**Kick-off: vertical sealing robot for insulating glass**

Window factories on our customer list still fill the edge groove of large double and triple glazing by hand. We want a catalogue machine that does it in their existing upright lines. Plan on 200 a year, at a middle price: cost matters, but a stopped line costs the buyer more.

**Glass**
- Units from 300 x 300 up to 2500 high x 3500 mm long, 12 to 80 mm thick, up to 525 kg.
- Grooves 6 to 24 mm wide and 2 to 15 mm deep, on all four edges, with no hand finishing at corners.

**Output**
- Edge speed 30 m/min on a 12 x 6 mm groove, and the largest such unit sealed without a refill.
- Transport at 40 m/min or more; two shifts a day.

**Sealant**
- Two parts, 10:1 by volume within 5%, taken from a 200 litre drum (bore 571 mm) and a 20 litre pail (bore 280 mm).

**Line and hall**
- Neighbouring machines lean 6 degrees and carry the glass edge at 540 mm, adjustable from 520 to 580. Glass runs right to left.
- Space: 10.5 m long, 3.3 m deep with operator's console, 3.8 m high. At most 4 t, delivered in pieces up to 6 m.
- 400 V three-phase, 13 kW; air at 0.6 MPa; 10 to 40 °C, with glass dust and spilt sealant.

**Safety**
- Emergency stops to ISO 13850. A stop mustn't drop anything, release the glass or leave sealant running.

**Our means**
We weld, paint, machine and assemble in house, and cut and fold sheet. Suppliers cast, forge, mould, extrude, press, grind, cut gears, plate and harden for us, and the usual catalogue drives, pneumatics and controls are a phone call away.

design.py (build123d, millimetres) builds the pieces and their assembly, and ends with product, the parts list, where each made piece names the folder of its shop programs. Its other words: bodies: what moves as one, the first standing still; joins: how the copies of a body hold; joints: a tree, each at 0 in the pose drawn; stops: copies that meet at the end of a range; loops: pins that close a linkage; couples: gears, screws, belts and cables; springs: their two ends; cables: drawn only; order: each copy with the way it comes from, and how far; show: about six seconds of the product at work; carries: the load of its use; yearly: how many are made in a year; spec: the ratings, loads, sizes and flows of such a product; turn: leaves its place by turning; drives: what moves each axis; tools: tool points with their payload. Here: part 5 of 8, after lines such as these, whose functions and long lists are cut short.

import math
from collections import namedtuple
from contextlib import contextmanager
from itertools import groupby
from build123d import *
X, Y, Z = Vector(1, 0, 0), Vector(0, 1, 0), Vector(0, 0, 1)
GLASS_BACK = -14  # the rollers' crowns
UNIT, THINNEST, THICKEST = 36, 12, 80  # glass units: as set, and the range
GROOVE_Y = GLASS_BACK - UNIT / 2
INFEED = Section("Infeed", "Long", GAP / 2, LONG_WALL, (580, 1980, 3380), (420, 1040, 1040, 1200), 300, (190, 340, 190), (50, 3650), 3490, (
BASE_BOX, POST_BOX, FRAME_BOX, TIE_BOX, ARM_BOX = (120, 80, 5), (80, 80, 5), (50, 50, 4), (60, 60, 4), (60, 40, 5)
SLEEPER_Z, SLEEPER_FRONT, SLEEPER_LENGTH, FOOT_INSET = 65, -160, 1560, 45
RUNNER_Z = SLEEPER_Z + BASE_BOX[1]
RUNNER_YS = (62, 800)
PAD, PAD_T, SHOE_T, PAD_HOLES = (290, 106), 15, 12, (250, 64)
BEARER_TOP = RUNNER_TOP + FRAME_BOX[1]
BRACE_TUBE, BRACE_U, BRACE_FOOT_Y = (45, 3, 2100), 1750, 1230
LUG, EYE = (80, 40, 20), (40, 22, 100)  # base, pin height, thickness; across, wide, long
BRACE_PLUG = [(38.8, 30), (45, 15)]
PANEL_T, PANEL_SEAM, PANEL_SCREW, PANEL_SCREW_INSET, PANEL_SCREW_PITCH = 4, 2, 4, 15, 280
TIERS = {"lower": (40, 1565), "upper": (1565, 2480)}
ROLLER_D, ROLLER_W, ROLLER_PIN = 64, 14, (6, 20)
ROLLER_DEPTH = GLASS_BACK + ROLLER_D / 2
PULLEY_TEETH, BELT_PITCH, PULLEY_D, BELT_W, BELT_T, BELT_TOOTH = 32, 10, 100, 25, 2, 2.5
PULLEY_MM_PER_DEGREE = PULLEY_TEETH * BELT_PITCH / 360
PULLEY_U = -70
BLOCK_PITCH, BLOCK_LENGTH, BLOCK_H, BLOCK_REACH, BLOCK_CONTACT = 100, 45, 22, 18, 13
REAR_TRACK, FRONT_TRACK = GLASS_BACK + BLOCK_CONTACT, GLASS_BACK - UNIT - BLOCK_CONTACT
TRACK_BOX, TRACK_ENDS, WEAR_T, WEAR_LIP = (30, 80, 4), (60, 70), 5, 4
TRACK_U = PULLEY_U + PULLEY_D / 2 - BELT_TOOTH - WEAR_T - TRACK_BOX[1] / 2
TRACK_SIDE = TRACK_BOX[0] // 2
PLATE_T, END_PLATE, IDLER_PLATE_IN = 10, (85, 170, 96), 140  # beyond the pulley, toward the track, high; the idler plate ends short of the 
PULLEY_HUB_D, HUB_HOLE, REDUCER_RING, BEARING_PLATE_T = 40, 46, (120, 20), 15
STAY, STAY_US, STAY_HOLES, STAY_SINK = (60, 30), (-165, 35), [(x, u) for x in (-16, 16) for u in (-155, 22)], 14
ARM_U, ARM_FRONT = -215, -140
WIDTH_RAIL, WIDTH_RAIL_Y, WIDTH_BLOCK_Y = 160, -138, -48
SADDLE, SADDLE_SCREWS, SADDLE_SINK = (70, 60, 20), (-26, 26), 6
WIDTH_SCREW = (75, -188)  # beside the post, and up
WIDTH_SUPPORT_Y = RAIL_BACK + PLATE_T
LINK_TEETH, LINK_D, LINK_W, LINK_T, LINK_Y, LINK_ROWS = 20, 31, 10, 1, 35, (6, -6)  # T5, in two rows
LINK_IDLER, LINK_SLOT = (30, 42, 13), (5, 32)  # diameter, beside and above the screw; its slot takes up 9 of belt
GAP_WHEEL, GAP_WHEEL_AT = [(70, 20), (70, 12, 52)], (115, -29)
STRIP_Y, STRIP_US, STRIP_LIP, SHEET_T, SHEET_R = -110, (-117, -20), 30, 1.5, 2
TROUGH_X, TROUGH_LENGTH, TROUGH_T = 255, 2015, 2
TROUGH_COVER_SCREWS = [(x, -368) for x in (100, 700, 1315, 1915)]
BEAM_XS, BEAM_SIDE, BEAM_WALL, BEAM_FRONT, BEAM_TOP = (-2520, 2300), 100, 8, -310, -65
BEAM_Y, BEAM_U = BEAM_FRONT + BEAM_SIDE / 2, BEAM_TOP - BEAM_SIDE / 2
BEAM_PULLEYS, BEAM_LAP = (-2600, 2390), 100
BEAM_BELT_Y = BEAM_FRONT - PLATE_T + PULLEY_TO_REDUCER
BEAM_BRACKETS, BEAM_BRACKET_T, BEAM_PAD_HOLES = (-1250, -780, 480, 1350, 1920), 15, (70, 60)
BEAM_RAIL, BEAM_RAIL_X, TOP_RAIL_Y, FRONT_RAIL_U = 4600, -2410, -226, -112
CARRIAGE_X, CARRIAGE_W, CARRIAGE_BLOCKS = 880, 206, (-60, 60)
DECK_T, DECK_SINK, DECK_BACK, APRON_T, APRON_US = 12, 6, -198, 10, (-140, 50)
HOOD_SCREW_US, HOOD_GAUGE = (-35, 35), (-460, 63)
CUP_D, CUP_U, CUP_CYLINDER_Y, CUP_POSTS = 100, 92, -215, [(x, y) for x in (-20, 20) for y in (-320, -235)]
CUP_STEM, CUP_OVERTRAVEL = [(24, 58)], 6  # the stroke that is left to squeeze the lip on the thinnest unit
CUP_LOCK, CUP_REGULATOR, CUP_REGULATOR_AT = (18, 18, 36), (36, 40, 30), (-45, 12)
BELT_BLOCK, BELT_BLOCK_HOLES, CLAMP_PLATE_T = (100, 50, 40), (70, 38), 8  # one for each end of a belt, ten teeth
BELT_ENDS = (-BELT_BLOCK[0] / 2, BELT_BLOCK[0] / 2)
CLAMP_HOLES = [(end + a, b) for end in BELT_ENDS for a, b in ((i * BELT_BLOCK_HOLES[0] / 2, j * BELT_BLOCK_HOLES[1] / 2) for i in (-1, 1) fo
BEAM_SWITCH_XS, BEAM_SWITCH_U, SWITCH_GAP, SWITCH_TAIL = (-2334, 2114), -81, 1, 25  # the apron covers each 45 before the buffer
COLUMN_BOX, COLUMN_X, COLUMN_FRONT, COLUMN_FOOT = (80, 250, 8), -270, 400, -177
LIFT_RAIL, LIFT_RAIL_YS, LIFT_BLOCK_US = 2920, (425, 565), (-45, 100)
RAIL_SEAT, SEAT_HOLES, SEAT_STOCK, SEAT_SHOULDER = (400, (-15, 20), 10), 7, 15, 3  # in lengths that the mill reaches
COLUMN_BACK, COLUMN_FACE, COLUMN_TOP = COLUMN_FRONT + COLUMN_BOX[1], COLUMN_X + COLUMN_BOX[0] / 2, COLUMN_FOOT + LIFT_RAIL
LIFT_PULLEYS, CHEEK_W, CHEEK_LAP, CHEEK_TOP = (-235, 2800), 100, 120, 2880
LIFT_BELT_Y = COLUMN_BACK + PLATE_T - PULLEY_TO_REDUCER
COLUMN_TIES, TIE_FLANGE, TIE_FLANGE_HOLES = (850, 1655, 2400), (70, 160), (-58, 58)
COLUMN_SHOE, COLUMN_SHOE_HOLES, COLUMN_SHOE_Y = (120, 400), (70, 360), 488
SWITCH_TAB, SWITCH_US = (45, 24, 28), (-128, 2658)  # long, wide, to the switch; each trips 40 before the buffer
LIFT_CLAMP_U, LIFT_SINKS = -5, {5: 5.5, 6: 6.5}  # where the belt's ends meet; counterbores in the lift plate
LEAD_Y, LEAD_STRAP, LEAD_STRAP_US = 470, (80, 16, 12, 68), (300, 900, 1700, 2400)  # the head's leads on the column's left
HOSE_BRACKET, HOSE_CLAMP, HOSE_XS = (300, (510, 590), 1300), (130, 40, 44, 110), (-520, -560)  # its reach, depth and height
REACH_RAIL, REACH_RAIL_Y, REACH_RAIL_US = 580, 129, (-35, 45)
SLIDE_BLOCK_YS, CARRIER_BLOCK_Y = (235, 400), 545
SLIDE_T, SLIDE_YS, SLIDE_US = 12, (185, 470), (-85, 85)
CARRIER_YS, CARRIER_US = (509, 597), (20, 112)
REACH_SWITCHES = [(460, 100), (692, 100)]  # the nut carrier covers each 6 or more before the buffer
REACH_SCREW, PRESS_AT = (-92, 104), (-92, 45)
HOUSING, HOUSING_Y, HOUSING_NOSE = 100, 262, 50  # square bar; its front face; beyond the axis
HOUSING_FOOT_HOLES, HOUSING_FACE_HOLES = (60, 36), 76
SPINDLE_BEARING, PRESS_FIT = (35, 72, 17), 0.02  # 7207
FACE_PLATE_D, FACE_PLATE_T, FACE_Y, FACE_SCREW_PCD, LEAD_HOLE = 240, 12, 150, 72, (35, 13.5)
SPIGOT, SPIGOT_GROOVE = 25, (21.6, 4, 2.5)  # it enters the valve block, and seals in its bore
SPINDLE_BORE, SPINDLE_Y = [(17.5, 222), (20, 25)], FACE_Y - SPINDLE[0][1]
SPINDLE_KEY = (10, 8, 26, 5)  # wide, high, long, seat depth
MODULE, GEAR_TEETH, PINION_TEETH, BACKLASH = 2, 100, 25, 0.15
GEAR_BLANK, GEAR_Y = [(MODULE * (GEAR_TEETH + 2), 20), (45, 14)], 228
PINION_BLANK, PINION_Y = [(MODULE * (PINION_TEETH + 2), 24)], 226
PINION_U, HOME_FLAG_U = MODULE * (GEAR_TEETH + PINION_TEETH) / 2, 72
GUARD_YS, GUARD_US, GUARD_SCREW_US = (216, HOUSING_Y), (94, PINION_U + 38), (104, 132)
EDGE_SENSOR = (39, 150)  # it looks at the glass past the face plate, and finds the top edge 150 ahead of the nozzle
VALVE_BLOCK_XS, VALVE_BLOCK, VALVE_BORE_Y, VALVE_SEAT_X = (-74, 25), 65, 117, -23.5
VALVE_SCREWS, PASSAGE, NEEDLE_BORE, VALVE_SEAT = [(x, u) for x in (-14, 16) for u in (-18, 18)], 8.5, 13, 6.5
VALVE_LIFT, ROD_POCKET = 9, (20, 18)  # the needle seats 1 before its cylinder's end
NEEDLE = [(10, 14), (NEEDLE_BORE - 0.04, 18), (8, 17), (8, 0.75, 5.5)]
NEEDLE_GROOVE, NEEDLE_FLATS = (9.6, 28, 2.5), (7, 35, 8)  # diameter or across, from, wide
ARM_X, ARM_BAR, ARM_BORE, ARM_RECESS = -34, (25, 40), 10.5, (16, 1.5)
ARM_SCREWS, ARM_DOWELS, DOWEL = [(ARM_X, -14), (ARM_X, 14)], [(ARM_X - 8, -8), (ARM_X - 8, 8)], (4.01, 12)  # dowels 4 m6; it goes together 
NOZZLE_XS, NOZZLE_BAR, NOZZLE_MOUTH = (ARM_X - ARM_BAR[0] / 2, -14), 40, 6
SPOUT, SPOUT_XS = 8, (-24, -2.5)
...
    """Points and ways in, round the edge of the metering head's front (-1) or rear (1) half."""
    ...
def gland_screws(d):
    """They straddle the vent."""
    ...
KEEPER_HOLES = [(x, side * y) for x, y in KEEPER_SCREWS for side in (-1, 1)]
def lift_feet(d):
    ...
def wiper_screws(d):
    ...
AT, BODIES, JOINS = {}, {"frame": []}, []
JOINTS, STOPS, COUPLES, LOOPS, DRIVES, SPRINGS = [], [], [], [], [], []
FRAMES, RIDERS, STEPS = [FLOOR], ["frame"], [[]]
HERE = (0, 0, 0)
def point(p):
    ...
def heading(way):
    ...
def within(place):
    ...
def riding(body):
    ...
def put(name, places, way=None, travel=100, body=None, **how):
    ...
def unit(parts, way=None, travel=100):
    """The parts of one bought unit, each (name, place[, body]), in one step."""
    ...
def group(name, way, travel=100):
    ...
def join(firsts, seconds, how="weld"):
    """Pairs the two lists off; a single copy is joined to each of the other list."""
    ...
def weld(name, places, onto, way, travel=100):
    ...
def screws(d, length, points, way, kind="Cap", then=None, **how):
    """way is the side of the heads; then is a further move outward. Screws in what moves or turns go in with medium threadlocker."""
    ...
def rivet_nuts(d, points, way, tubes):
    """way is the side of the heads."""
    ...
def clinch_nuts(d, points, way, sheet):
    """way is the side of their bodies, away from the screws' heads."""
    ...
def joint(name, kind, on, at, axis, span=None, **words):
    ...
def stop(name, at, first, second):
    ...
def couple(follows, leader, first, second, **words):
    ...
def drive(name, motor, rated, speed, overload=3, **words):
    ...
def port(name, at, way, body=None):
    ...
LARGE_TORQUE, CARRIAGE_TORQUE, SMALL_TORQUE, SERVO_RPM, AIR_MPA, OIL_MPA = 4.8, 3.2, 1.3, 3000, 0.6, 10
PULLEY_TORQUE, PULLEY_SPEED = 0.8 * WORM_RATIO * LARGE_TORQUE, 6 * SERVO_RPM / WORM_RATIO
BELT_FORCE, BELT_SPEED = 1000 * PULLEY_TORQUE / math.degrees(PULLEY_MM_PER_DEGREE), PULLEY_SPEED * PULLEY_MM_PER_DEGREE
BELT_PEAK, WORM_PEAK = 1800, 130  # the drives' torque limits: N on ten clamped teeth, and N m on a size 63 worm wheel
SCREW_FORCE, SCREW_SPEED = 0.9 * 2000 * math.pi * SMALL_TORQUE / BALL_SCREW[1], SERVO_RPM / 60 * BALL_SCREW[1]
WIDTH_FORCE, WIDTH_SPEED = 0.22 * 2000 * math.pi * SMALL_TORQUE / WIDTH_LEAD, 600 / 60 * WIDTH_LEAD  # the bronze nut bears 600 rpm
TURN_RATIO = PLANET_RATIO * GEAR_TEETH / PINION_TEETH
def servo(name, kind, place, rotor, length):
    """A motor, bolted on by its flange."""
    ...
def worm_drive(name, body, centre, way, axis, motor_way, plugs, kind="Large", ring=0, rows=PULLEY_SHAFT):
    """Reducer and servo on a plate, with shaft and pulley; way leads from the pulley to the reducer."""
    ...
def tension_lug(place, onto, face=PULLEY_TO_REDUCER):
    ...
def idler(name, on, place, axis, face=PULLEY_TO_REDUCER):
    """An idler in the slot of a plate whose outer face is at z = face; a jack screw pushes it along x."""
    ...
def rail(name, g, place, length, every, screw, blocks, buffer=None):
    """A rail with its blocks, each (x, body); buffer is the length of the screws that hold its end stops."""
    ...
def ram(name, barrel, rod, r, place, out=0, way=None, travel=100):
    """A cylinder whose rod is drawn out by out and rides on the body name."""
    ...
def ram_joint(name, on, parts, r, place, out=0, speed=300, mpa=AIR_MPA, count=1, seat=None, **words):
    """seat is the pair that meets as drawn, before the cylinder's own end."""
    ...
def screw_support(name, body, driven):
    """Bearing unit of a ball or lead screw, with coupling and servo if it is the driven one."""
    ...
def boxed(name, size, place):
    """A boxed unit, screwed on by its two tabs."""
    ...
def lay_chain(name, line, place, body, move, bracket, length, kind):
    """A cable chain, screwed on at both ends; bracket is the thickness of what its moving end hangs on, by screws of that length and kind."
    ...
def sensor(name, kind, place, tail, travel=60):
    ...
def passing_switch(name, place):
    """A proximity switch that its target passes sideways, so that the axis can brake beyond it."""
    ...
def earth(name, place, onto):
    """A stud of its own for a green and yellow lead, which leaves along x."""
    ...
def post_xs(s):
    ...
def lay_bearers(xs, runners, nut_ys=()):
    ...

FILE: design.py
def lay_brace(x):
    """A strut with an eye bolt at each end; it sets the wall's lean."""
    foot, top = Vector(x, BRACE_FOOT_Y, RUNNER_Z + LUG[1]), Vector(x, *to_floor(POST_Y + POST_BOX[1] / 2 + LUG[1], BRACE_U))
    middle, half = (foot + top) / 2, BRACE_TUBE[2] / 2
    along = (top - foot).normalized()
    with group(f"brace {len(AT.get('Brace tube', [])) + 1}", -X):
        tube = put("Brace tube", facing(middle - along * half, along))
        for end, way in ((top, along), (foot, -along)):
            weld("Brace plug", facing(middle + way * (half - BRACE_PLUG[0][1]), way), tube, way, 60)
            put("Nut M20", facing(middle + way * (half + BRACE_PLUG[1][1]), way), way, 30)
            put("Eye bolt", facing(end, -way), way, 80)
    screws(16, 45, [p - X * (EYE[1] / 2) for p in (foot, top)], -X)

def lay_panels(s):
    with within((s.left, 0, 0)):
        for k in range(len(s.panels)):
            for tier in TIERS:
                name, spots = f"{s.name} {tier} panel {k + 1}", on_panel(s, k, tier, roller_spots(s))
                with group(name, -Y, 120):
                    panel = put(name, HERE)
                    holders = join(put("Roller holder", [facing(p, -Y) for p in on_y(0, spots)], -Y, 40), panel, "snap")
                    put("Wall roller", on_y(ROLLER_DEPTH, spots), -Y, 60)
                    join(put("Roller pin", on_y(ROLLER_DEPTH, spots, (0, -ROLLER_PIN[1] / 2)), Z, 30), holders, "press")
                screws(PANEL_SCREW, 10, on_y(0, panel_screws(s, k, tier)), -Y, "Countersunk")


# ================================================================ conveyors
def v_blocks(centres, flip):
    """Evenly round the belt, counted along its pitch line."""
    arc, r = PULLEY_TEETH * BELT_PITCH / 2, PULLEY_D / 2 + BELT_T
    places = []
    for along in range(BLOCK_PITCH // 2, round(2 * (centres + arc)), BLOCK_PITCH):
        lap, rest = divmod(along, centres + arc)
        run = min(rest, centres)
        turn = 180 * (lap + (rest - run) / arc)
        places.append(Pos(centres - run if lap else run, 0, 0) * Rot(0, turn, 0) * Pos(0, 0, r) * Rot(0, 0, flip))
    return places


def lay_track(s, name, y, out):
    """The welded track with its wear strip and idler; out is the side of its plates. Returns track and idler."""
    side, on = y + out.Y * TRACK_SIDE, RIDERS[-1]
    face = side + (PLATE_T if out.Y > 0 else 0)
    track_copy = put(f"{s.kind} track", (0, y, TRACK_U))
    ends = [weld(plate_name, (x, face, PULLEY_U), track_copy, out) for plate_name, x in (("Reducer plate" if out.Y > 0 else "Bearing plate", 0), ("Idler plate", s.centres))]
    # stays and risers are tacked with the track bolted in its place, so that they match the posts
    weld("Track stay" if out.Y > 0 else "Track riser", [(x - drive_x(s), side, 0) for x in post_xs(s)], track_copy, out)
    idler_at, top = facing((s.centres, y, PULLEY_U), out, X), TRACK_U + TRACK_BOX[1] / 2
    tension_lug(idler_at, ends[1], TRACK_SIDE + PLATE_T)
    # wheels carry the glass over the head's gap and from the middle section to the outfeed
    x, turn, end = (-GAP_WHEEL_AT[0], 180, ends[0]) if s is INFEED else (s.centres + GAP_WHEEL_AT[0], 0, ends[1])
    axle = Vector(x, side, GAP_WHEEL_AT[1])
    weld("Gap wheel bracket", Location(axle + out * (PLATE_T / 2), (0, 0, turn)), end, out)
    put("Gap wheel", facing(axle, -out), -out, 40, f"{name} gap wheel")
    put("Shoulder screw", facing(axle - out * 25, -out), -out, 50)
    joint(f"{name} gap wheel", "hinge", on, axle, -Y)
    put(f"{s.kind} wear strip", (0, y, top + (WEAR_T + WEAR_LIP) / 2), Z, 20)
    screws(4, 10, [(x, y, top + WEAR_T) for x in wear_screws(s)], Z, "Countersunk")
    return track_copy, idler(f"{name} idler", on, idler_at, -Y, TRACK_SIDE + PLATE_T)


def lay_belt(s, name, y, way, flip):
    with within((0, y, PULLEY_U)), group(f"{name} belt", way, 250):
        band = put(f"{s.kind} conveyor belt", HERE)
        for side, run in groupby(v_blocks(s.centres, flip), lambda place: Plane(place).z_dir):
            weld("V block", list(run), band, side, 30)
    return band[0]


def lay_conveyor(s):
    name, xs = s.name.lower(), [x - drive_x(s) for x in post_xs(s)]
    belts, width, sliding = f"{name} belts", f"{name} width", f"{name} front pulley"
    with within((drive_x(s), 0, 0)):
        for x in xs:
            rail("Width rail", GUIDE_20, facing((x, WIDTH_RAIL_Y, ARM_U), Z, Y), WIDTH_RAIL, 2, 16, [(WIDTH_BLOCK_Y - WIDTH_RAIL_Y, width)])

        # the rear track is fixed; its shaft drives both belts
        with group(f"{name} rear track", -Y, 250):
            _, rear_idler = lay_track(s, f"{name} rear", REAR_TRACK, Y)
            put("Reducer ring", facing((0, REAR_SIDE + PLATE_T, PULLEY_U), Y), Y, 30)
        screws(8, 25, [p for x in xs for p in on_y(REAR_SIDE + STAY_SINK, STAY_HOLES, (x, 0))], -Y)
        motor, shaft, pulley = worm_drive(name, belts, (0, REAR_TRACK, PULLEY_U), Y, -Y, X, Y, ring=REDUCER_RING[1], rows=CONVEYOR_SHAFT)
        couple(f"{name} rear idler", belts, rear_idler, pulley, belt=lay_belt(s, f"{name} rear", REAR_TRACK, -Y, 0))
        drive(belts, motor, PULLEY_TORQUE, PULLEY_SPEED, WORM_PEAK / PULLEY_TORQUE)

        # a lead screw at every post sets the front track to the glass and takes the V's thrust; belts link them
        spots, spindles = [(x + WIDTH_SCREW[0], WIDTH_SCREW[1]) for x in xs], []
        for k, spot in enumerate(on_y(WIDTH_SUPPORT_Y, spots)):
            body = f"{name} width screw {k + 1}"
            with within(facing(spot, Y)):
                with group(body, -Z, 100):
                    screw, lead_nut = unit([("Width lead screw", HERE, body), ("Lead nut", (0, 0, FRONT_SIDE - WIDTH_SUPPORT_Y), width)])
                    link = join(put("Link pulley", (0, 0, LINK_Y - WIDTH_SUPPORT_Y), Z, 100, body), [screw], "clamp")
                _, coupling, screw_motor = screw_support(width, body, not spindles)
                if coupling:
                    join(coupling, [screw], "clamp")
                joint(body, "hinge", "frame", HERE, Z)
            spindles.append((body, screw, lead_nut, link[0], screw_motor))
        first, screw, lead_nut, _, screw_motor = spindles[0]
        couple(first, width, screw, lead_nut, ratio=360 / WIDTH_LEAD, unit=True)
        for (leader, _, _, link, _), (led, _, _, linked, _), (x, u), row in zip(spindles, spindles[1:], spots, LINK_ROWS):
            band, tensioner = put(f"{s.kind} link belt", (x, LINK_Y + row, u), -Y, 250)[0], f"{leader} idler"
            with within(facing((x + LINK_IDLER[1], LINK_Y, u + LINK_IDLER[2]), Y)):
                _, roller = unit([("Link idler hub", HERE), ("Link idler", HERE, tensioner)], -Y, 30)
                screws(8, 20, [(0, 0, WIDTH_SUPPORT_Y - LINK_Y)], Z)
                joint(tensioner, "hinge", "frame", HERE, Z)
            couple(led, leader, linked, link, belt=band)
            couple(tensioner, leader, roller, link, belt=band, crossed=True)

        centre = Vector(0, FRONT_TRACK, PULLEY_U)
        with riding(width):
            put("Track saddle", [(x, 0, 0) for x in xs], [Z * 5, -Y * 100])
            screws(5, 20, [p for x in xs for p in on_z(SADDLE_U + SADDLE[2] - SADDLE_SINK, SADDLE_HOLES, (x, 0))], Z)
            with group(f"{name} front track", -Y, 250):
                front_track, front_idler = lay_track(s, f"{name} front", FRONT_TRACK, -Y)
                with within(facing((0, FRONT_SIDE - BEARING_PLATE_T, PULLEY_U), -Y)):
                    _, insert = unit([("Flange bearing housing", HERE), ("Flange bearing insert", HERE, sliding)], Z, 60)
                    put("Washer M12", on_z(FLANGE_UNIT_EAR, FLANGE_UNIT_HOLES), Z, 20)
                    screws(12, 30, on_z(FLANGE_UNIT_EAR + 2.5, FLANGE_UNIT_HOLES), Z)
                front_pulley = join(put("Sliding pulley", facing(centre, -Y), Y, 100, sliding), [insert], "press")[0]
                front_belt = lay_belt(s, f"{name} front", FRONT_TRACK, Y, 180)
                strip_spots = [(a + b, TRACK_U) for a in strip_starts(s) for b in strip_screws(s)]
                rivet_nuts(6, on_y(FRONT_SIDE, strip_spots), -Y, front_track)
                put("Strip spacer", [facing(p, -Y) for p in on_y(FRONT_SIDE, strip_spots)], -Y, 40)
                put(f"{s.kind} track cover", [(x, 0, 0) for x in strip_starts(s)], -Y, 80)
                screws(6, 45, on_y(STRIP_Y - SHEET_T, strip_spots), -Y, "Button")
            screws(8, 25, [p for x in xs for p in on_y(FRONT_SIDE - PLATE_T, RISER_SCREWS, (x, 0))], -Y)
            screws(5, 20, [p for spot in spots for p in on_y(FRONT_SIDE - PLATE_T, NUT_HOLES, spot)], -Y)
        span = (THINNEST - UNIT, THICKEST - UNIT)
        joint(width, "slide", "frame", (xs[0], WIDTH_BLOCK_Y, ARM_U), -Y, span)
        joint(sliding, "slide", belts, centre, -Y, span)
        LOOPS.append({"between": [sliding, width], "at": point(centre), "axis": heading(-Y)})
        stop(width, span[0], front_pulley, shaft)
        stop(width, span[1], lead_nut, screw)
        couple(f"{name} front idler", belts, front_idler, front_pulley, belt=front_belt)
        drive(width, screw_motor, WIDTH_FORCE, WIDTH_SPEED)


# ================================================================ suction carriage
BEAM_BLOCKS = [CARRIAGE_X + x - BEAM_RAIL_X for x in CARRIAGE_BLOCKS]
CARRIAGE_SPAN = (RAIL_END + 15 + GUIDE_20.long / 2 - BEAM_BLOCKS[0], BEAM_RAIL - RAIL_END - 15 - GUIDE_20.long / 2 - BEAM_BLOCKS[1])


def lay_carriage():
    """Returns the belt and the clamp on it."""
    front = APRON_Y - APRON_T
    with within((CARRIAGE_X, 0, 0)), riding("carriage"):
        put("Carriage deck", HERE, Z)
        screws(5, 12, on_z(DECK_TOP - DECK_SINK, DECK_SCREWS), Z)
        put("Carriage apron", HERE, -Y)
        screws(5, 16, on_y(front, APRON_SCREWS), -Y)
        screws(6, 30, on_y(front, DECK_EDGE_SCREWS), -Y)
        boxed("Vacuum ejector", EJECTOR, facing((EJECTOR_AT[0], front, EJECTOR_AT[1]), -Y, -X))
        boxed("Cup regulator", CUP_REGULATOR, facing((CUP_REGULATOR_AT[0], front, CUP_REGULATOR_AT[1]), -Y, -X))
        for end in BELT_ENDS:
            put("Clamp plate", (end, BEAM_BELT_Y, DECK_TOP), Z)
        with riding("frame"):
            band = put("Beam belt", (BEAM_PULLEYS[0] - CARRIAGE_X, BEAM_BELT_Y, BEAM_TOP), in_place="threaded")[0]
        for end in BELT_ENDS:
            clamp = put("Belt block", facing((end, BEAM_BELT_Y, DECK_TOP + CLAMP_PLATE_T), -Z), Z)[0]
        screws(5, 55, on_z(DECK_TOP + CLAMP_PLATE_T + BELT_BLOCK[2], CLAMP_HOLES, (0, BEAM_BELT_Y)), Z)
        put("Cup post", on_z(DECK_TOP, CUP_POSTS), Z)
        cup_at = facing((0, CUP_CYLINDER_Y, CUP_U), Y)
        parts = ram("cup", "Cup cylinder", "Cup cylinder rod", CUP_RAM, cup_at, CUP_OUT, -Y)
        # the cup comes forward with 48 N, and its rod is locked as soon as the vacuum stands
        ram_joint("cup", "carriage", parts, CUP_RAM, cup_at, CUP_OUT, brake=True)
        screws(6, 150, on_z(CUP_U + CUP_RAM.high / 2, CUP_POSTS), Z)
        with within(cup_at * Pos(0, 0, CUP_OUT + CUP_RAM.tip + TOOL_PLATE_T)), riding("cup"):
            put("Cup stem", HERE, Z, 30)
            put("Suction cup", (0, 0, length_of(CUP_STEM)), Z, 30)
            port("cup", (CUP_STEM[0][0] / 2, 0, length_of(CUP_STEM) / 2), X)
        with group("hood", Z, 250):
            hood = put("Hood", HERE)
            weld("Left hood side", (-CARRIAGE_W / 2 - SHEET_T, 0, 0), hood, -X, 30)
            weld("Right hood side", (CARRIAGE_W / 2, 0, 0), hood, X, 30)
            put("Vacuum gauge", facing((CARRIAGE_W / 2 + SHEET_T, *HOOD_GAUGE), X), X, 40)
            put("Gauge ring", facing((CARRIAGE_W / 2, *HOOD_GAUGE), -X), -X, 30)
        for way in (X, -X):
            screws(5, 8, [(way.X * (CARRIAGE_W / 2 + SHEET_T), APRON_Y - APRON_T / 2, u) for u in HOOD_SCREW_US], way, "Button")
    return band, clamp


def lay_suction(front_runners):
    for x in BEAM_BRACKETS:
        bracket = weld("Beam bracket", (x, 0, 0), [front_runners[x > 0]], -Y, 200)
        with within(WALL):
            weld("Beam pad", (x, BEAM_Y, BEAM_TOP - BEAM_SIDE - PLATE_T), bracket, Z)
    with within(WALL):
        with group("suction beam", -Y, 400):
            put("Suction beam", (0, BEAM_Y, BEAM_U))
            for place in (facing((BEAM_RAIL_X, BEAM_FRONT, FRONT_RAIL_U), -Y), facing((BEAM_RAIL_X, TOP_RAIL_Y, BEAM_TOP))):
                guides = rail("Beam rail", GUIDE_20, place, BEAM_RAIL, 3, 16, [(x, "carriage") for x in BEAM_BLOCKS], 35)
            idler_at = facing((BEAM_PULLEYS[0], BEAM_BELT_Y, BEAM_TOP), -Y, -X)
            for (end, out), name in zip(BEAM_ENDS, ("Beam idler plate", "Beam drive plate")):
                end_plate = put(name, (end, BEAM_FRONT, 0), -Y)
                if "idler" in name:
                    tension_lug(idler_at, end_plate)
                screws(8, 20, [(end + out * x, BEAM_FRONT - PLATE_T, u) for x, u in BEAM_END_SCREWS], -Y)
                passing_switch(f"carriage switch {out}", facing((BEAM_SWITCH_XS[out > 0], BEAM_FRONT, BEAM_SWITCH_U), -Y))
            wheel = idler("carriage idler", "frame", idler_at, Y)
            motor, _, pulley = worm_drive("carriage", "carriage pulley", (BEAM_PULLEYS[1], BEAM_BELT_Y, BEAM_TOP), -Y, Y, X, -Z, "Carriage")
            band, clamp = lay_carriage()
            for end, out in BEAM_ENDS:
                back = BEAM_FRONT + BEAM_SIDE
                put("Beam guard plate", Location((end, back + (PLATE_T if out > 0 else 0), 0), (0, 0, 90 - 90 * out)), Y)
                screws(8, 20, [(end + out * x, back + PLATE_T, u) for x, u in BEAM_END_SCREWS], Y)
        screws(8, 20, [p for x in BEAM_BRACKETS for p in on_z(BEAM_TOP - BEAM_SIDE - PLATE_T, grid(*BEAM_PAD_HOLES), (x, BEAM_Y))], -Z)
        joint("carriage", "slide", "frame", (CARRIAGE_X, TOP_RAIL_Y, BEAM_TOP), X, CARRIAGE_SPAN)
    for at, block, buffer in zip(CARRIAGE_SPAN, guides[1:3], guides[3:]):
        stop("carriage", at, block, buffer)
    couple("carriage pulley", "carriage", pulley, clamp, ratio=1 / PULLEY_MM_PER_DEGREE, belt=band)
    couple("carriage idler", "carriage pulley", wheel, pulley, belt=band)
    force = BELT_FORCE * CARRIAGE_TORQUE / LARGE_TORQUE
    drive("carriage", motor, force, BELT_SPEED, BELT_PEAK / force)

    with riding("carriage"), within(WALL):
        put("Chain bracket", WALL.inverse() * Pos(CARRIAGE_X, 0, 0), -Y, 200)
        screws(5, 12, on_y(APRON_Y - APRON_T - 3, CHAIN_BRACKET_SCREWS, (CARRIAGE_X, 0)), -Y)
    with group("chain trough", [-Y * 20, -Z * 100, -Y * 300]):
        trough = put("Chain trough", (TROUGH_X, 0, 0))
        clinch_nuts(5, [p - Z * TROUGH_T for p in TROUGH_CHAIN_ENDS[0]], -Z, trough)
        clinch_nuts(5, on_z(TROUGH_FLOOR, TROUGH_COVER_SCREWS, (TROUGH_X, 0)), Z, trough)
    screws(6, 10, on_y(TROUGH_BACK - TROUGH_T, TROUGH_SCREWS), -Y, "Button")
    lay_chain("Carriage cable chain", TROUGH_CHAIN, TROUGH_CHAIN_AT, "carriage", X * 1800, 3, 8, "Button")
    put("Trough cover", (TROUGH_X, 0, 0), [-Z * 100, -Y * 300])
    screws(5, 8, on_z(TROUGH_FLOOR - 2 * TROUGH_T, TROUGH_COVER_SCREWS, (TROUGH_X, 0)), -Z, "Button")


# ================================================================ column, lift and head
LIFT_BLOCKS = [u - COLUMN_FOOT for u in LIFT_BLOCK_US]
LIFT_SPAN = (RAIL_END + 15 + GUIDE_25.long / 2 - LIFT_BLOCKS[0], LIFT_RAIL - RAIL_END - 15 - GUIDE_25.long / 2 - LIFT_BLOCKS[1])
REACH_BLOCKS = [y - REACH_RAIL_Y for y in (*SLIDE_BLOCK_YS, CARRIER_BLOCK_Y)]
REACH_SPAN = (RAIL_END + 10 + GUIDE_15.long / 2 - REACH_BLOCKS[0], REACH_RAIL - RAIL_END - 10 - GUIDE_15.long / 2 - REACH_BLOCKS[2])
TURN_SPAN = (-10, 370)


def lay_face_plate():
    put("Face plate", (0, FACE_Y, 0))
    corner_at = facing(CORNER_AT, X)
    parts = ram("corner", "Corner cylinder", "Corner cylinder rod", CORNER_RAM, corner_at, way=-X)
    ram_joint("corner", "turn", parts, CORNER_RAM, corner_at)
    for name, back in (("corner in", 12), ("corner switch", 45), ("corner out", 78)):
        port(name, Vector(CORNER_AT) - (back, CORNER_RAM.wide / 2, 0), -Y)
    put("Spring post", on_y(FACE_Y, [SPRING_POST_AT]), -Y)
    screws(5, 20, on_y(FACE_Y + FACE_PLATE_T, [*CORNER_MOUNT, SPRING_POST_AT]), Y, "Countersunk")


def lay_nozzle():
    """The press cylinder holds the lip on the rear pane, which keeps the mouth in the groove; the shoe follows the edge on its springs."""
    with group("lip", X, 60):
        put("Lip bracket", HERE)
        put("Lip", facing((LIP_X, GLASS_BACK, 0), Y), -Y, 30)
        screws(4, 10, [(LIP_X, LIP_Y + LIP_T, 0)], Y)
    screws(4, 10, [(ARM_SIDE + LIP_T, LIP_HOLE_YS[0], u) for u in LIP_US], X)
    with within((0, GROOVE_Y, 0)):
        with group("nozzle", -Y, 60):
            nozzle = put("Nozzle", HERE)
            join(put("Nozzle spout", facing((SPOUT_XS[0], 0, 0), X), X, 30), nozzle, "solder")
            seats = [Vector(p) for p in on_x(SHOE_SPRING_X, SHOE_SPRINGS)]
            for seat, spring in zip(seats, put("Shoe spring", [facing(p, X) for p in seats], X, 30)):
                SPRINGS.append({"copy": spring, "from": ["turn", point(seat)], "to": ["shoe", point(seat + X * SHOE_SPRING.fitted)]})
            shoe = put("Nozzle shoe", facing(HERE, Y), X, 30, "shoe")[0]
            heads = put("Shoe screw", [facing(p, X) for p in on_x(SHOE_HEAD_X, SHOE_SCREWS)], X, 30)
        screws(6, 60, on_y(-NOZZLE_BAR / 2, ARM_SCREWS), -Y)
        joint("shoe", "slide", "turn", (SHOE_BACK, 0, 0), X, (-2 * SHOE_FLOAT, 0))
    stop("shoe", 0, shoe, heads[0])
    stop("shoe", -2 * SHOE_FLOAT, shoe, nozzle[0])


def lay_tools():
    """What the face plate carries: sealant valve and nozzle, corner plate and depth probe."""
    put("Spindle O ring", facing((0, SPINDLE_Y + SPIGOT_GROOVE[1] + SPIGOT_GROOVE[2] / 2, 0), Y), -Y, 30)
    with group("sealant valve", -Y, 200):
        block = put("Valve block", HERE)
        valve_at = facing((VALVE_BLOCK_XS[0], VALVE_BORE_Y, 0), X)
        with group("valve needle", -X, 80):
            parts = ram("valve", "Valve cylinder", "Valve cylinder rod", VALVE_RAM, valve_at, VALVE_LIFT)
            with within(valve_at * Pos(0, 0, VALVE_LIFT + VALVE_RAM.tip - NEEDLE[0][1])), riding("valve"):
                needle = put("Valve needle", HERE, Z, 30)
                put("Needle O ring", (0, 0, NEEDLE_GROOVE[1] + NEEDLE_GROOVE[2] / 2), Z, 40)
        ram_joint("valve", "turn", parts, VALVE_RAM, valve_at, VALVE_LIFT, seat=needle + block)
        for name, back in (("valve open", 8), ("valve shut", ram_length(VALVE_RAM) - 8)):
            port(name, (VALVE_BLOCK_XS[0] - back, VALVE_BORE_Y - VALVE_RAM.wide / 2, 0), -Y)
        screws(6, 60, on_x(VALVE_BLOCK_XS[0] - ram_length(VALVE_RAM) + VALVE_SINK, grid(VALVE_HOLES, VALVE_HOLES), (VALVE_BORE_Y, 0)), -X)
        with group("nozzle arm", -Y, 40):
            arm = put("Nozzle arm", HERE)
            for y, way in ((ARM_FRONT_Y, -Y), (VALVE_FRONT, Y)):
                join(put("Dowel", [facing(p, Y) for p in on_y(y - DOWEL[1] / 2, ARM_DOWELS)], way, 20), arm, "press")
                put("Nozzle O ring", facing(Vector(ARM_X, y, 0) - way * (ARM_RECESS[1] / 2), Y), way, 20)
        screws(6, 75, on_y(FACE_Y - ARM_SINK, ARM_SCREWS), Y)
    screws(6, 75, on_y(VALVE_FRONT, VALVE_SCREWS), -Y)
    with riding("corner"):
        put("Corner plate", HERE, X)
        screws(5, 12, on_x(CORNER_FOOT + CORNER_PLATE_T, CORNER_SCREWS, CORNER_AT[1:]), X)
    lay_nozzle()
    rail("Probe rail", GUIDE_15, facing((PROBE_RAIL_X, FACE_Y, PROBE_U), -Y), PROBE_RAIL, 2, 16, [(PROBE_X - PROBE_RAIL_X, "probe")])
    put("Potentiometer spacer", [facing(p, -Y) for p in on_y(FACE_Y, POT_SCREWS)], -Y, 40)
    pot_y = FACE_Y - POT_SPACER - PROBE_POT.high / 2
    pot_at = facing((POT_AT[0], pot_y, POT_AT[1]), X, Z)
    parts = ram("probe", "Probe potentiometer", "Potentiometer rod", PROBE_POT, pot_at, PROBE_TRAVEL, Y)
    ram_joint("probe", "turn", parts, PROBE_POT, pot_at, PROBE_TRAVEL)  # air draws the blade clear of a filled corner
    port("probe air", (POT_AT[0] - 16, pot_y - PROBE_POT.high / 2, POT_AT[1] - 4), -Y)
    port("probe", (POT_AT[0] - ram_length(PROBE_POT), pot_y, POT_AT[1]), -X)
    screws(4, 50, on_y(pot_y - PROBE_POT.high / 2, POT_SCREWS), -Y)
    heel = SPRING_SEAT + X * PROBE_SPRING.fitted
    put("Spring guide", facing(SPRING_SEAT, X), -Y, 30)
    screws(4, 30, [SPRING_SEAT + X * SPRING_GUIDE], X)
    spring = put("Probe spring", facing(SPRING_SEAT, X), [X * 30, -Y * 60])[0]
    SPRINGS.append({"copy": spring, "from": ["turn", point(SPRING_SEAT)], "to": ["probe", point(heel)]})
    with riding("probe"):
        front = PROBE_FOOT_Y - PROBE_FOOT_T
        with group("probe foot", [X * 6, -Y * 200]):
            put("Probe foot", (0, PROBE_FOOT_Y, 0))
            screws(4, 10, [heel], -X)  # its head centres the spring
        screws(4, 16, on_y(front, block_holes(GUIDE_15), (PROBE_X, PROBE_U)), -Y)
        screws(4, 16, [(PROBE_LUG_X + 10, pot_y, POT_AT[1])], X)
        tip = Vector(PROBE_X, front - PROBE_ARM[0][1], PROBE_U)
        put("Probe arm", facing(tip, Y), -Y, 30)
        put("Probe blade", tip, -Y, 30)
        screws(5, 12, [tip - Y * PROBE_BLADE_T], -Y)

def lay_spindle():
    """Housing, bearings, gearing and spindle, built aside."""
    back = HOUSING_Y + HOUSING
    housing = put("Spindle housing", (0, HOUSING_MIDDLE, 0))
    inner_rings = []
    for y, way in ((HOUSING_Y, -Y), (back - SPINDLE_BEARING[2], Y)):
        outer, inner = unit([("Spindle bearing outer", facing((0, y, 0), Y)), ("Spindle bearing inner", facing((0, y, 0), Y), "turn")], way, 40)
        join([outer], housing, "press")
        inner_rings.append(inner)
    put("Turn motor plate", (0, HOUSING_Y, 0), -Y)
    screws(6, 20, on_y(HOUSING_Y - PLATE_T, grid(HOUSING_FACE_HOLES, HOUSING_FACE_HOLES)), -Y, "Countersunk")
    sensor("turn switch", "Home switch", facing((0, HOUSING_Y, HOME_FLAG_U), Y), 30, 120)
    sensor("edge sensor", "Glass sensor", facing(on_y(HOUSING_Y, [EDGE_SENSOR])[0], Y, Z), 40, 60)
    reducer_at = facing((0, HOUSING_Y, PINION_U), -Y, Z)
    _, sun, carrier = unit([("Planetary case", reducer_at), ("Planetary sun", reducer_at, "turn rotor"), ("Planetary carrier", reducer_at, "turn pinion")], Y)
    screws(5, 20, on_y(HOUSING_Y - PLATE_T, circle_of(PLANET_PCD), (0, PINION_U)), -Y, "Countersunk")
    motor = servo("turn", "Small", reducer_at * Pos(0, 0, -PLANET_LENGTH), "turn rotor", 16)
    with riding("turn pinion"):
        pinion = put("Turn pinion", facing((0, PINION_Y, PINION_U), Y, Z), -Y, 40)[0]
        put("Small shaft washer", facing((0, PINION_Y, PINION_U), -Y), -Y, 20)
        screws(5, 12, [(0, PINION_Y - 2, PINION_U)], -Y)
    with riding("turn"):
        with group("spindle", -Y, 200):
            with within(facing((0, SPINDLE_Y, 0), Y, Z)):
                spindle = put("Spindle", HERE)
            joint_at = facing((0, ROTARY_JOINT_Y, 0), Y)
            _, rotor = unit([("Rotary joint stator", joint_at, "press"), ("Rotary joint rotor", joint_at)], Y, 230)
            with within(facing((0, SPINDLE_Y, 0), Y, Z)):
                join(put("Gear key", (SPINDLE_BEARING[0] / 2 - SPINDLE_KEY[3], 0, GEAR_KEY_Z), X, 20), spindle, "press")
                gear = put("Turn gear", (0, 0, GEAR_Y - SPINDLE_Y), Z, 180)[0]
        join([rotor, *inner_rings], spindle, "press")
        put("Spindle nut", facing((0, back, 0), Y), Y, 40)
    put("Pinion guard", HERE, Z, 80)
    for way in (X, -X):
        screws(4, 8, [(way.X * (HOUSING / 2 + SHEET_T), HOUSING_Y - PLATE_T / 2, u) for u in GUARD_SCREW_US], way, "Button")
    boxed("Head valve terminal", HEAD_VALVES, facing((HOUSING_NOSE, HOUSING_MIDDLE, 0), X))
    boxed("Proportional regulator", HEAD_REGULATOR, facing((REGULATOR_X, HOUSING_MIDDLE, -HOUSING / 2), -Z, -X))
    port("rotary joint", (55, ROTARY_JOINT_Y + 27, 0), X)
    joint("turn", "hinge", "press", (0, HOUSING_Y, 0), Y, TURN_SPAN)
    for name in ("turn pinion", "turn rotor"):
        joint(name, "hinge", "press", (0, HOUSING_Y, PINION_U), Y)
    couple("turn pinion", "turn", pinion, gear, ratio=-GEAR_TEETH / PINION_TEETH)
    couple("turn rotor", "turn pinion", sun, carrier, ratio=PLANET_RATIO, unit=True)
    drive("turn", motor, 0.92 * TURN_RATIO * SMALL_TORQUE, 6 * SERVO_RPM / TURN_RATIO)


def lay_head():
    """The ball screw carries a cylinder, which presses the slide along the same rails until the lip lies on the glass with 20 N; the screw keeps it at mid-stroke."""
    for u, bodies in zip(REACH_RAIL_US, (["press"] * 2, ["press", "press", "reach"])):
        guides = rail("Reach rail", GUIDE_15, facing((REACH_RAIL_X, REACH_RAIL_Y, u), X), REACH_RAIL, 1, 16, list(zip(REACH_BLOCKS, bodies)), 30)
    put("Reach bulkhead", HERE, Y, 60)
    screws(6, 30, on_y(REACH_SUPPORT_Y, BULKHEAD_SCREWS), Y)
    for k, spot in enumerate(on_x(REACH_RAIL_X, REACH_SWITCHES)):
        passing_switch(f"reach switch {k}", facing(spot, X))
    press_at, screw_at = facing(on_y(CARRIER_YS[0], [PRESS_AT])[0], -Y), facing(on_y(REACH_SUPPORT_Y, [REACH_SCREW])[0], Y, -X)
    with riding("reach"):
        put("Nut carrier", HERE, X)
        screws(4, 16, on_x(HOUSING_X, CARRIER_SCREWS), X)
        with group("reach screw", -Y, 80):
            put("Nut plate", HERE)
            with within(screw_at):
                screw, ball_nut = unit([("Reach ball screw", HERE, "reach screw"), ("Ball nut", (0, 0, CARRIER_YS[0] - REACH_SUPPORT_Y))], Z, 100)
            parts = ram("press", "Press cylinder", "Press cylinder rod", PRESS_RAM, press_at, PRESS_RAM.stroke / 2, -Z)
            screws(5, 20, on_y(CARRIER_YS[0] - PLATE_T, NUT_HOLES, REACH_SCREW) + on_y(CARRIER_YS[0] - PLATE_T, grid(PRESS_HOLES, PRESS_HOLES), PRESS_AT), -Y)
        screws(5, 20, on_y(CARRIER_YS[0] - PLATE_T, NUT_PLATE_SCREWS), -Y)
        for name, back in (("press back", 8), ("press switch", 30), ("press on", 51)):
            port(name, (PRESS_AT[0], CARRIER_YS[0] + back, PRESS_AT[1] - PRESS_RAM.high / 2), -Z)
    with within(screw_at):
        _, coupling, motor = screw_support("reach", "reach screw", True)
        join(coupling, [screw], "clamp")
        joint("reach screw", "hinge", "lift", HERE, Z)
    joint("reach", "slide", "lift", (SLIDE_X, CARRIER_BLOCK_Y, REACH_RAIL_US[1]), Y, REACH_SPAN)
    for at, block, buffer in zip(REACH_SPAN, guides[1:4:2], guides[4:]):
        stop("reach", at, block, buffer)
    couple("reach screw", "reach", screw, ball_nut, ratio=-360 / BALL_SCREW[1], unit=True)
    drive("reach", motor, SCREW_FORCE, SCREW_SPEED)
    ram_joint("press", "reach", parts, PRESS_RAM, press_at, PRESS_RAM.stroke / 2, 100)

    with riding("press"):
        with group("slide", [-Y * 8, X * 300]):
            put("Slide plate", HERE)
            swivel_plate = put("Swivel plate", HERE, Y)
            join(put("Swivel bush", [facing(p, Y) for p in on_y(SLIDE_YS[1], SWIVEL_HOLES)], -Y, 20), swivel_plate, "press")
            screws(5, 20, on_y(SLIDE_YS[1] + PLATE_T, SWIVEL_PLATE_SCREWS), Y)
        screws(4, 16, on_x(HOUSING_X, SLIDE_SCREWS), X)
        screws(8, 25, on_y(SLIDE_YS[1], [PRESS_AT]), -Y)
        with group("head", X, 300):
            lay_spindle()
            swivel_at = facing((0, SWIVEL_Y, 0), Y)
            unit([("Swivel body", swivel_at), ("Swivel stem", swivel_at, "turn")], Y, 60)
        screws(8, 25, on_x(SLIDE_X, grid(*HOUSING_FOOT_HOLES), (HOUSING_MIDDLE, 0)), -X, then=-X * 60)
        screws(5, 12, on_x(HOUSING_X + 4, TORQUE_ARM_SCREWS), X)
        screws(5, 20, on_y(SLIDE_YS[1] + PLATE_T, SWIVEL_HOLES), Y)
        tube_y = SWIVEL_Y + SWIVEL_LENGTH + MIXER_WASHER[2] - MIXER_TUBE[0][1]
        with within(facing((0, tube_y, 0), Y)), group("mixer tube", Z, 60):
            put("Mixer tube", HERE)
            for z, way in ((MIXER_TUBE[0][1] - MIXER_WASHER[2], -Z), (length_of(MIXER_TUBE[:2]), Z)):
                put("Mixer sealing ring", (0, 0, z), way, 30)
        put("Mixer core", facing((0, tube_y - 2.8, 0), Y), Y, 320)
        with within((0, tube_y + length_of(MIXER_TUBE[:2]) + MIXER_WASHER[2], 0)):
            put("Mixing block", HERE, Y, 40)
            for d, spot, way in zip(DOSERS, ((0, MIXING_BLOCK[2], 0), (0, MIXING_PORT, MIXING_BLOCK[1] / 2)), (Y, Z)):
                put("Inlet check valve", facing(spot, way), way, 30)
                port(f"{d.name} mixer", Vector(spot) + way * 65, way)
    with riding("turn"):
        with group("face plate", -Y, 60):
            lay_face_plate()
        screws(6, 20, on_y(FACE_Y, circle_of(FACE_SCREW_PCD)), -Y, "Countersunk")
        lay_tools()


def lay_column(runners):
    bearer = weld("Column bearer", (COLUMN_X, RUNNER_YS[0] - BASE_BOX[0] / 2, SLEEPER_Z + BASE_BOX[1] / 2), runners[:1], X, 200)
    join(bearer, runners[1:])
    weld("Column pad", (COLUMN_X, COLUMN_SHOE_Y, RUNNER_Z), bearer, Z)
    back, middle = COLUMN_BACK + PLATE_T, (COLUMN_FRONT + COLUMN_BACK) / 2
    with group("column", [Y * 30, Z * 100, Y * 1200]):
        with within(WALL):
            column = put("Column", (COLUMN_X, middle, 0))
            front_leg, front_cheek = [weld(name, (COLUMN_X, COLUMN_FRONT, 0), column, -Y) for name in ("Column leg", "Column cheek")]
            rear_leg, rear_cheek = [weld(name, (COLUMN_X, back, 0), column, Y) for name in ("Column idler leg", "Column drive cheek")]
            weld("Column cap", (COLUMN_X, middle, CHEEK_TOP), front_cheek + rear_cheek, Z)
            for u in COLUMN_TIES:
                with group(f"column tie {u}", -Y, 30):
                    tie = put("Column tie", (COLUMN_X, STILE_BACK + PLATE_T, u))
                    for y, way in ((STILE_BACK, -Y), (COLUMN_FRONT - PLATE_T, Y)):
                        weld("Tie flange", facing((COLUMN_X, y, u), Y), tie, way)
            screws(8, 20, on_y(COLUMN_FRONT - PLATE_T, COLUMN_TIE_SCREWS), -Y, then=X * 100)
            weld("Chain anchor", HERE, column, -Y)
            weld("Hose bracket", HERE, column, -X)
            weld("Rail seat", [facing((COLUMN_FACE, y, u), X, Z) for y in LIFT_RAIL_YS for u in LIFT_RAIL_SCREWS[SEAT_HOLES // 2 :: SEAT_HOLES]], column, X, 30)
            idler_at = facing((COLUMN_X, LIFT_BELT_Y, LIFT_PULLEYS[0]), Y, -Z)
            tension_lug(idler_at, rear_leg)
            weld("Switch tab", [(SEAT_FACE - PLATE_T / 2, COLUMN_FRONT - PLATE_T, u) for u in SWITCH_US], front_leg + front_cheek, -Y)
        weld("Column shoe", (COLUMN_X, COLUMN_SHOE_Y, RUNNER_Z + PAD_T), front_leg + rear_leg, -Z)
        with within(WALL):
            earth("column", facing((COLUMN_X, COLUMN_FRONT, COLUMN_EARTH_U), -Y, -Z), column)
            for k, u in enumerate(SWITCH_US):
                sensor(f"lift switch {k}", "Limit switch", facing((SEAT_FACE - PLATE_T, COLUMN_FRONT - PLATE_T - SWITCH_TAB[2], u), -X), 15)
            put("Cable strap", [facing((COLUMN_X - COLUMN_BOX[0] / 2, LEAD_Y, u), -X) for u in LEAD_STRAP_US], -X, 30)
            screws(5, 20, on_x(COLUMN_X - COLUMN_BOX[0] / 2 - LEAD_STRAP[2], STRAP_SCREWS), -X)
            put("Hose clamp", (*HOSE_CLAMP_AT, HOSE_BRACKET[2] + PAD_T), Z, 60)
            screws(6, 60, on_z(HOSE_BRACKET[2] + PAD_T + HOSE_CLAMP[2], HOSE_CLAMP_SCREWS, HOSE_CLAMP_AT), Z)
            for y in LIFT_RAIL_YS:
                guides = rail("Lift rail", GUIDE_25, facing((SEAT_FACE, y, COLUMN_FOOT), X, Z), LIFT_RAIL, 1, 30, [(u, "lift") for u in LIFT_BLOCKS], 45)
            wheel = idler("lift idler", "frame", idler_at, -Y)
            motor, _, pulley = worm_drive("lift", "lift pulley", (COLUMN_X, LIFT_BELT_Y, LIFT_PULLEYS[1]), Y, -Y, -X, Y, "Lift")
            band = put("Lift belt", facing((COLUMN_X, LIFT_BELT_Y, LIFT_PULLEYS[0]), X, Z), in_place="threaded")[0]
            with riding("lift"):
                for end in BELT_ENDS:
                    grip_at = facing((COLUMN_X + PULLEY_D / 2, LIFT_BELT_Y, LIFT_CLAMP_U + end), -X, Z)
                    put("Tapped clamp plate", grip_at, [Z * BELT_BLOCK[0], Y * 100])
                    clamp = put("Belt block", grip_at, X)[0]
                put("Lift plate", HERE, X)
                screws(6, 16, on_x(REACH_RAIL_X - LIFT_SINKS[6], LIFT_SCREWS), X)
                screws(5, 55, on_x(REACH_RAIL_X - LIFT_SINKS[5], LIFT_CLAMP_SCREWS), X)
                lay_head()
            lay_chain("Lift cable chain", LIFT_CHAIN, LIFT_CHAIN_AT, "lift", Z * 100, PLATE_T, 16, "Cap")
    screws(12, 25, on_z(COLUMN_SHOE_TOP, grid(*COLUMN_SHOE_HOLES), (COLUMN_X, COLUMN_SHOE_Y)), Z)
    with within(WALL):
        screws(8, 25, on_y(STILE_BACK + PLATE_T, COLUMN_TIE_SCREWS), Y, then=X * 100)
        joint("lift", "slide", "frame", (LIFT_PLATE_X, LIFT_RAIL_YS[0], 0), Z, LIFT_SPAN)
    for at, block, buffer in zip(LIFT_SPAN, guides[1:3], guides[3:]):
        stop("lift", at, block, buffer)
    couple("lift pulley", "lift", pulley, clamp, ratio=1 / PULLEY_MM_PER_DEGREE, belt=band)
    couple("lift idler", "lift pulley", wheel, pulley, belt=band)
    drive("lift", motor, BELT_FORCE, BELT_SPEED, BELT_PEAK / BELT_FORCE, brake=True)


# ================================================================ sealant supply
def lay_metering(runners):
    """One hydraulic cylinder pushes both plungers, so the two parts stay in ratio: 1.27 litres a stroke, at 18.6 MPa.

    A relief valve on each side holds a blocked line to 25 MPa. Each purge valve sends its part to the mixer, or back to its drum: so the head is flushed with base alone.
    """
    bearers = lay_bearers([METER_AT[0] + side * METER_BEARERS / 2 for side in (-1, 1)], runners)
    thick, (width, height) = METER_PLATE[2], MANIFOLD
    with within((*METER_AT, BEARER_TOP)):
        legs = weld("Metering leg", on_z(0, grid(METER_BEARERS, 2 * METER_LEG_Y)), [b for b in bearers for _ in range(2)], Z)
        weld("Metering base", (0, 0, METER_LEG), legs, Z)
    with within((*METER_AT, BEARER_TOP + METER_LEG + thick)):
        top = height + BARREL_LENGTH
        with group("manifold", Z):
            manifold = put("Manifold", HERE)
            # TIG, one barrel after the other: the bevel is filled and capped with a fillet of leg 8
            for d in DOSERS:
                weld(f"{d.name} barrel", (d.x, 0, height), manifold, Z)
        screws(10, 80, on_z(height, MANIFOLD_SCREWS), Z)
        for d, end, x, way in zip(DOSERS, MANIFOLD_XS, SENSOR_XS, (-X, X)):
            with group(f"{d.name} gland", Z, 60):
                put(f"{d.name} gland", (d.x, 0, top))
                put(f"{d.name} plunger seal", (d.x, 0, top + SEAL_PLAY), -Z, 20)
                put(f"{d.name} gland O ring", (d.x, 0, top + O_RING_RECESS[1] / 2), -Z, 20)
            screws(d.screw, 45, on_z(top + GLAND_H, gland_screws(d), (d.x, 0)), Z)
            put(f"{d.name} plunger", (d.x, 0, top - PLUNGER_DIP), Z, 80, "metering")
            for name, side, lead in (("Purge valve", -Y, "outlet"), ("Switching valve", Y, "inlet")):
                spot = Vector(d.x, side.Y * width / 2, height / 2)
                put(name, facing(spot, side, Z), side, 30)
                port(f"{d.name} {lead}", spot + side * 85, side)
                port(f"{d.name} {lead} pilot", spot + side * 55 + Z * (COAXIAL_VALVE[0] / 2), Z)
            port(f"{d.name} bypass", (d.x, -width / 2 - PURGE_PORT[1], height / 2 + PURGE_PORT[0]), Z)
            sensor(f"{d.name} pressure", "Pressure sensor", facing((x, 0, height)), 60, 30)
            sensor(f"{d.name} relief", "Relief valve", facing((end, 0, height / 2), way), 65, 30)
            put("Vent valve", facing((d.x, -d.barrel / 2, top - VENT_DROP), -Y), -Y, 30)
        crosshead = top - PLUNGER_DIP + PLUNGER_LENGTH
        with riding("metering"):
            under = crosshead - KEEPER_SPACER
            put("Plunger keeper", (0, 0, under - KEEPER_T), Y, 60)
            put("Plunger keeper", facing((0, 0, under), -Z), -Y, 60)
            put("Keeper spacer", on_z(under, KEEPER_HOLES), Z, 30)
            put("Crosshead", (0, 0, crosshead), Z)
            screws(6, 45, on_z(crosshead + thick, KEEPER_HOLES), Z)
        face, rods = METER_SPACER[2] + thick, grid(*METER_RODS)
        put("Tie rod", on_z(TIE_ROD - thick, rods), Z, 50)
        put("Metering pillar", on_z(0, rods), Z, TIE_ROD)
        put("Metering head", (0, 0, METER_SPACER[2]), Z)
        put("Washer M20", on_z(face, rods), Z, 50)
        put("Nut M20", on_z(face + 3, rods), Z, 50)
        oil_at = facing((0, 0, face), -Z, -X)
        parts = ram("metering", "Hydraulic cylinder", "Hydraulic rod", OIL_RAM, oil_at, way=-Z, travel=150)
        ram_joint("metering", "frame", parts, OIL_RAM, oil_at, speed=40, mpa=OIL_MPA)
        screws(16, 45, on_z(face + 25, grid(OIL_HOLES, OIL_HOLES)), Z)
        with within(oil_at):
            put("Pressure gauge", facing(GAUGE_PORT, -Y), -Y, 30)
            port("oil down", (OIL_RAM.wide / 2, 0, 30 - ram_length(OIL_RAM)), X)
            port("oil up", (OIL_RAM.wide / 2 - 4, 0, -50), X)
            port("transducer", (0, 0, -ram_length(OIL_RAM)), -Z)
        for turn in (0, 180):
            with within(Location((0, 0, METER_SPACER[2]), (0, 0, turn))):
                put("Metering guard", HERE, -Y, 140)
                for spot, way in guard_screws(-1):
                    screws(6, 10, [spot - way * SHEET_T], -way, "Button")
    lay_bearers([HYDRAULICS_AT[0] + side * HYDRAULICS_FEET[0] / 2 for side in (-1, 1)], runners, HYDRAULICS_FOOT_YS)
    with within((*HYDRAULICS_AT, BEARER_TOP)):
        put("Hydraulic power unit", HERE, Z)
        screws(8, 20, on_z(6, grid(*HYDRAULICS_FEET)), Z)
        for name, y in (("oil supply", 30), ("oil return", -30)):
            port(name, (210, y, 450), X)
        port("pump motor", (-110, 160, 575), Y)
        port("oil valves", (180, 120, 530), Y)


def lay_drum_clamps(d, ways):
    for way in ways:
        with within(facing(way * (d.bore / 2 + CHIME[0]) + Z * DRUM_BASE_T, Z, way)):
            put("Drum clamp", HERE, X, 40)
            screws(10, 25, [(x, 0, DRUM_CLAMP[2] - DRUM_CLAMP_SINK) for x in DRUM_CLAMP_HOLES], Z)


def lay_ram_controls(base):
    """Each ram moves only while its lever is held, within sight of the drum."""
    with within((*RAM_POST_AT, DRUM_BASE_T)):
        weld("Ram post", HERE, base, Z)
        for d, z in zip(DRUMS, RAM_VALVE_ZS):
            boxed("Ram hand valve", RAM_VALVE, facing((0, FRAME_BOX[1] / 2, z), Y))
            for k, lead in enumerate(("feed", "up", "down", "blow")):
                port(f"{d.name} lever {lead}", (-RAM_VALVE[0] / 2, FRAME_BOX[1] / 2 + RAM_VALVE[2] / 2, z - 24 + 16 * k), -X)
        boxed("Ram stop", RAM_STOP, facing((0, FRAME_BOX[1] / 2, RAM_STOP_Z), Y))
        port("ram stop", (-RAM_STOP[0] / 2, FRAME_BOX[1] / 2 + RAM_STOP[2] / 2, RAM_STOP_Z), -X)


def lay_drum_ram(d):
    """Two air cylinders press the follower plate, and the pump on it, into the drum."""
    r, body, rise = drum_ram(d), f"{d.name.lower()} ram", d.level - FOLLOWER_LOW
    with within((d.x, DRUM_Y, 0)):
        base = put(f"{d.name} ram base", HERE, Z)
        if d is DRUMS[0]:
            lay_ram_controls(base)
        places = [Pos(side * d.span, 0, DRUM_BASE_T + ram_length(r)) for side in (-1, 1)]
        for place in places:
            parts = ram(body, f"{d.name} lift cylinder", f"{d.name} lift rod", r, place, rise, Z)
        ram_joint(body, "frame", parts, r, places[1], rise, 50, count=2)
        screws(10, 25, on_z(DRUM_BASE_T + 15, lift_feet(d)), Z)
        ways = [Vector(spot) for spot in circle_of(2)]
        lay_drum_clamps(d, ways[2:])
        join(put(d.name, (0, 0, DRUM_BASE_T), Y, d.bore), base, "rests")
        lay_drum_clamps(d, ways[:2])  # these two come off to change the drum
        top = DRUM_BASE_T + ram_length(r) + rise + r.tip + YOKE_T
        for name, z in (("up", 60), ("down", DRUM_BASE_T + ram_length(r) - 20)):
            port(f"{d.name} {name}", (d.span, -r.high / 2, z), -Y)
        with riding(body):
            with group(f"{d.name} pump", Z, 300):
                put(f"{d.name} yoke", (0, 0, top - YOKE_T))
                put(f"{d.name} pump", (0, 0, top), Z, pump_drop(d) + 20)
                screws(10, 25, on_z(top + 15, PUMP_HOLES), Z)
                z = d.level + FOLLOWER_T
                with group(f"{d.name} follower", -Z, 60):
                    put(f"{d.name} follower", (0, 0, d.level))
                    put(f"{d.name} wiper", (0, 0, z), Z, 30)
                    put(f"{d.name} wiper ring", (0, 0, z + WIPER_T), Z, 30)
                    screws(8, 25, on_z(z + WIPER_T + WIPER_RING_T, wiper_screws(d)), Z)
                    put("Bleed cock", (BLEED_X, 0, z), Z, 30)
                    for name, spot in FOLLOWER_PORTS.items():
                        sensor(f"{d.name} {name}", "Follower nipple", Pos(*spot, z), 40, 30)
                screws(8, 25, on_z(d.level, PUMP_FOOT_HOLES), -Z, "Countersunk")
            screws(16, 45, [(side * d.span, 0, top) for side in (-1, 1)], Z)
            port(f"{d.name} pump", (0, -43, top - 260), -Y)
            port(f"{d.name} pump air", (0, -45, top + 390), -Y)


# ================================================================ cabinet and console
def lay_lock(name, x, t):
    """A quarter-turn lock in a door whose outside is z = 0; returns its tongue."""
    lock = f"{name} lock"
    with within((x, 0, 0)):
        parts = unit([("Lock housing", HERE), ("Lock barrel", HERE, lock)], Z, 40)
        put("Lock nut", facing((0, 0, -t), -Z), -Z, 40)
        with riding(lock):
            tongue = put("Lock tongue", HERE, -Z, 20)
            put("Small shaft washer", facing((0, 0, LOCK_TIP), -Z), -Z, 20)
            screws(5, 12, [(0, 0, LOCK_TIP - 2)], -Z)
        joint(lock, "hinge", f"{name} door", HERE, Z, (0, 90), holds_by=parts)
    for at in (0, 90):
        stop(lock, at, *parts)
    return tongue


def lay_hinges(name, places, way, frame, door, tongue, opens):
    """Returns the last hinge's two leaves."""
    body = f"{name.lower()} door"
    for place in places:
        leaves = unit([(f"{name} frame leaf", place), (f"{name} door leaf", place, body)], way, 30)
        join(leaves, frame + door)
    with within(places[0]):
        joint(body, "hinge", "frame", HERE, Z, (0, opens), after={f"{name.lower()} lock": 90}, holds_by=tongue + frame)
    stop(body, 0, *door, *frame)
    return leaves
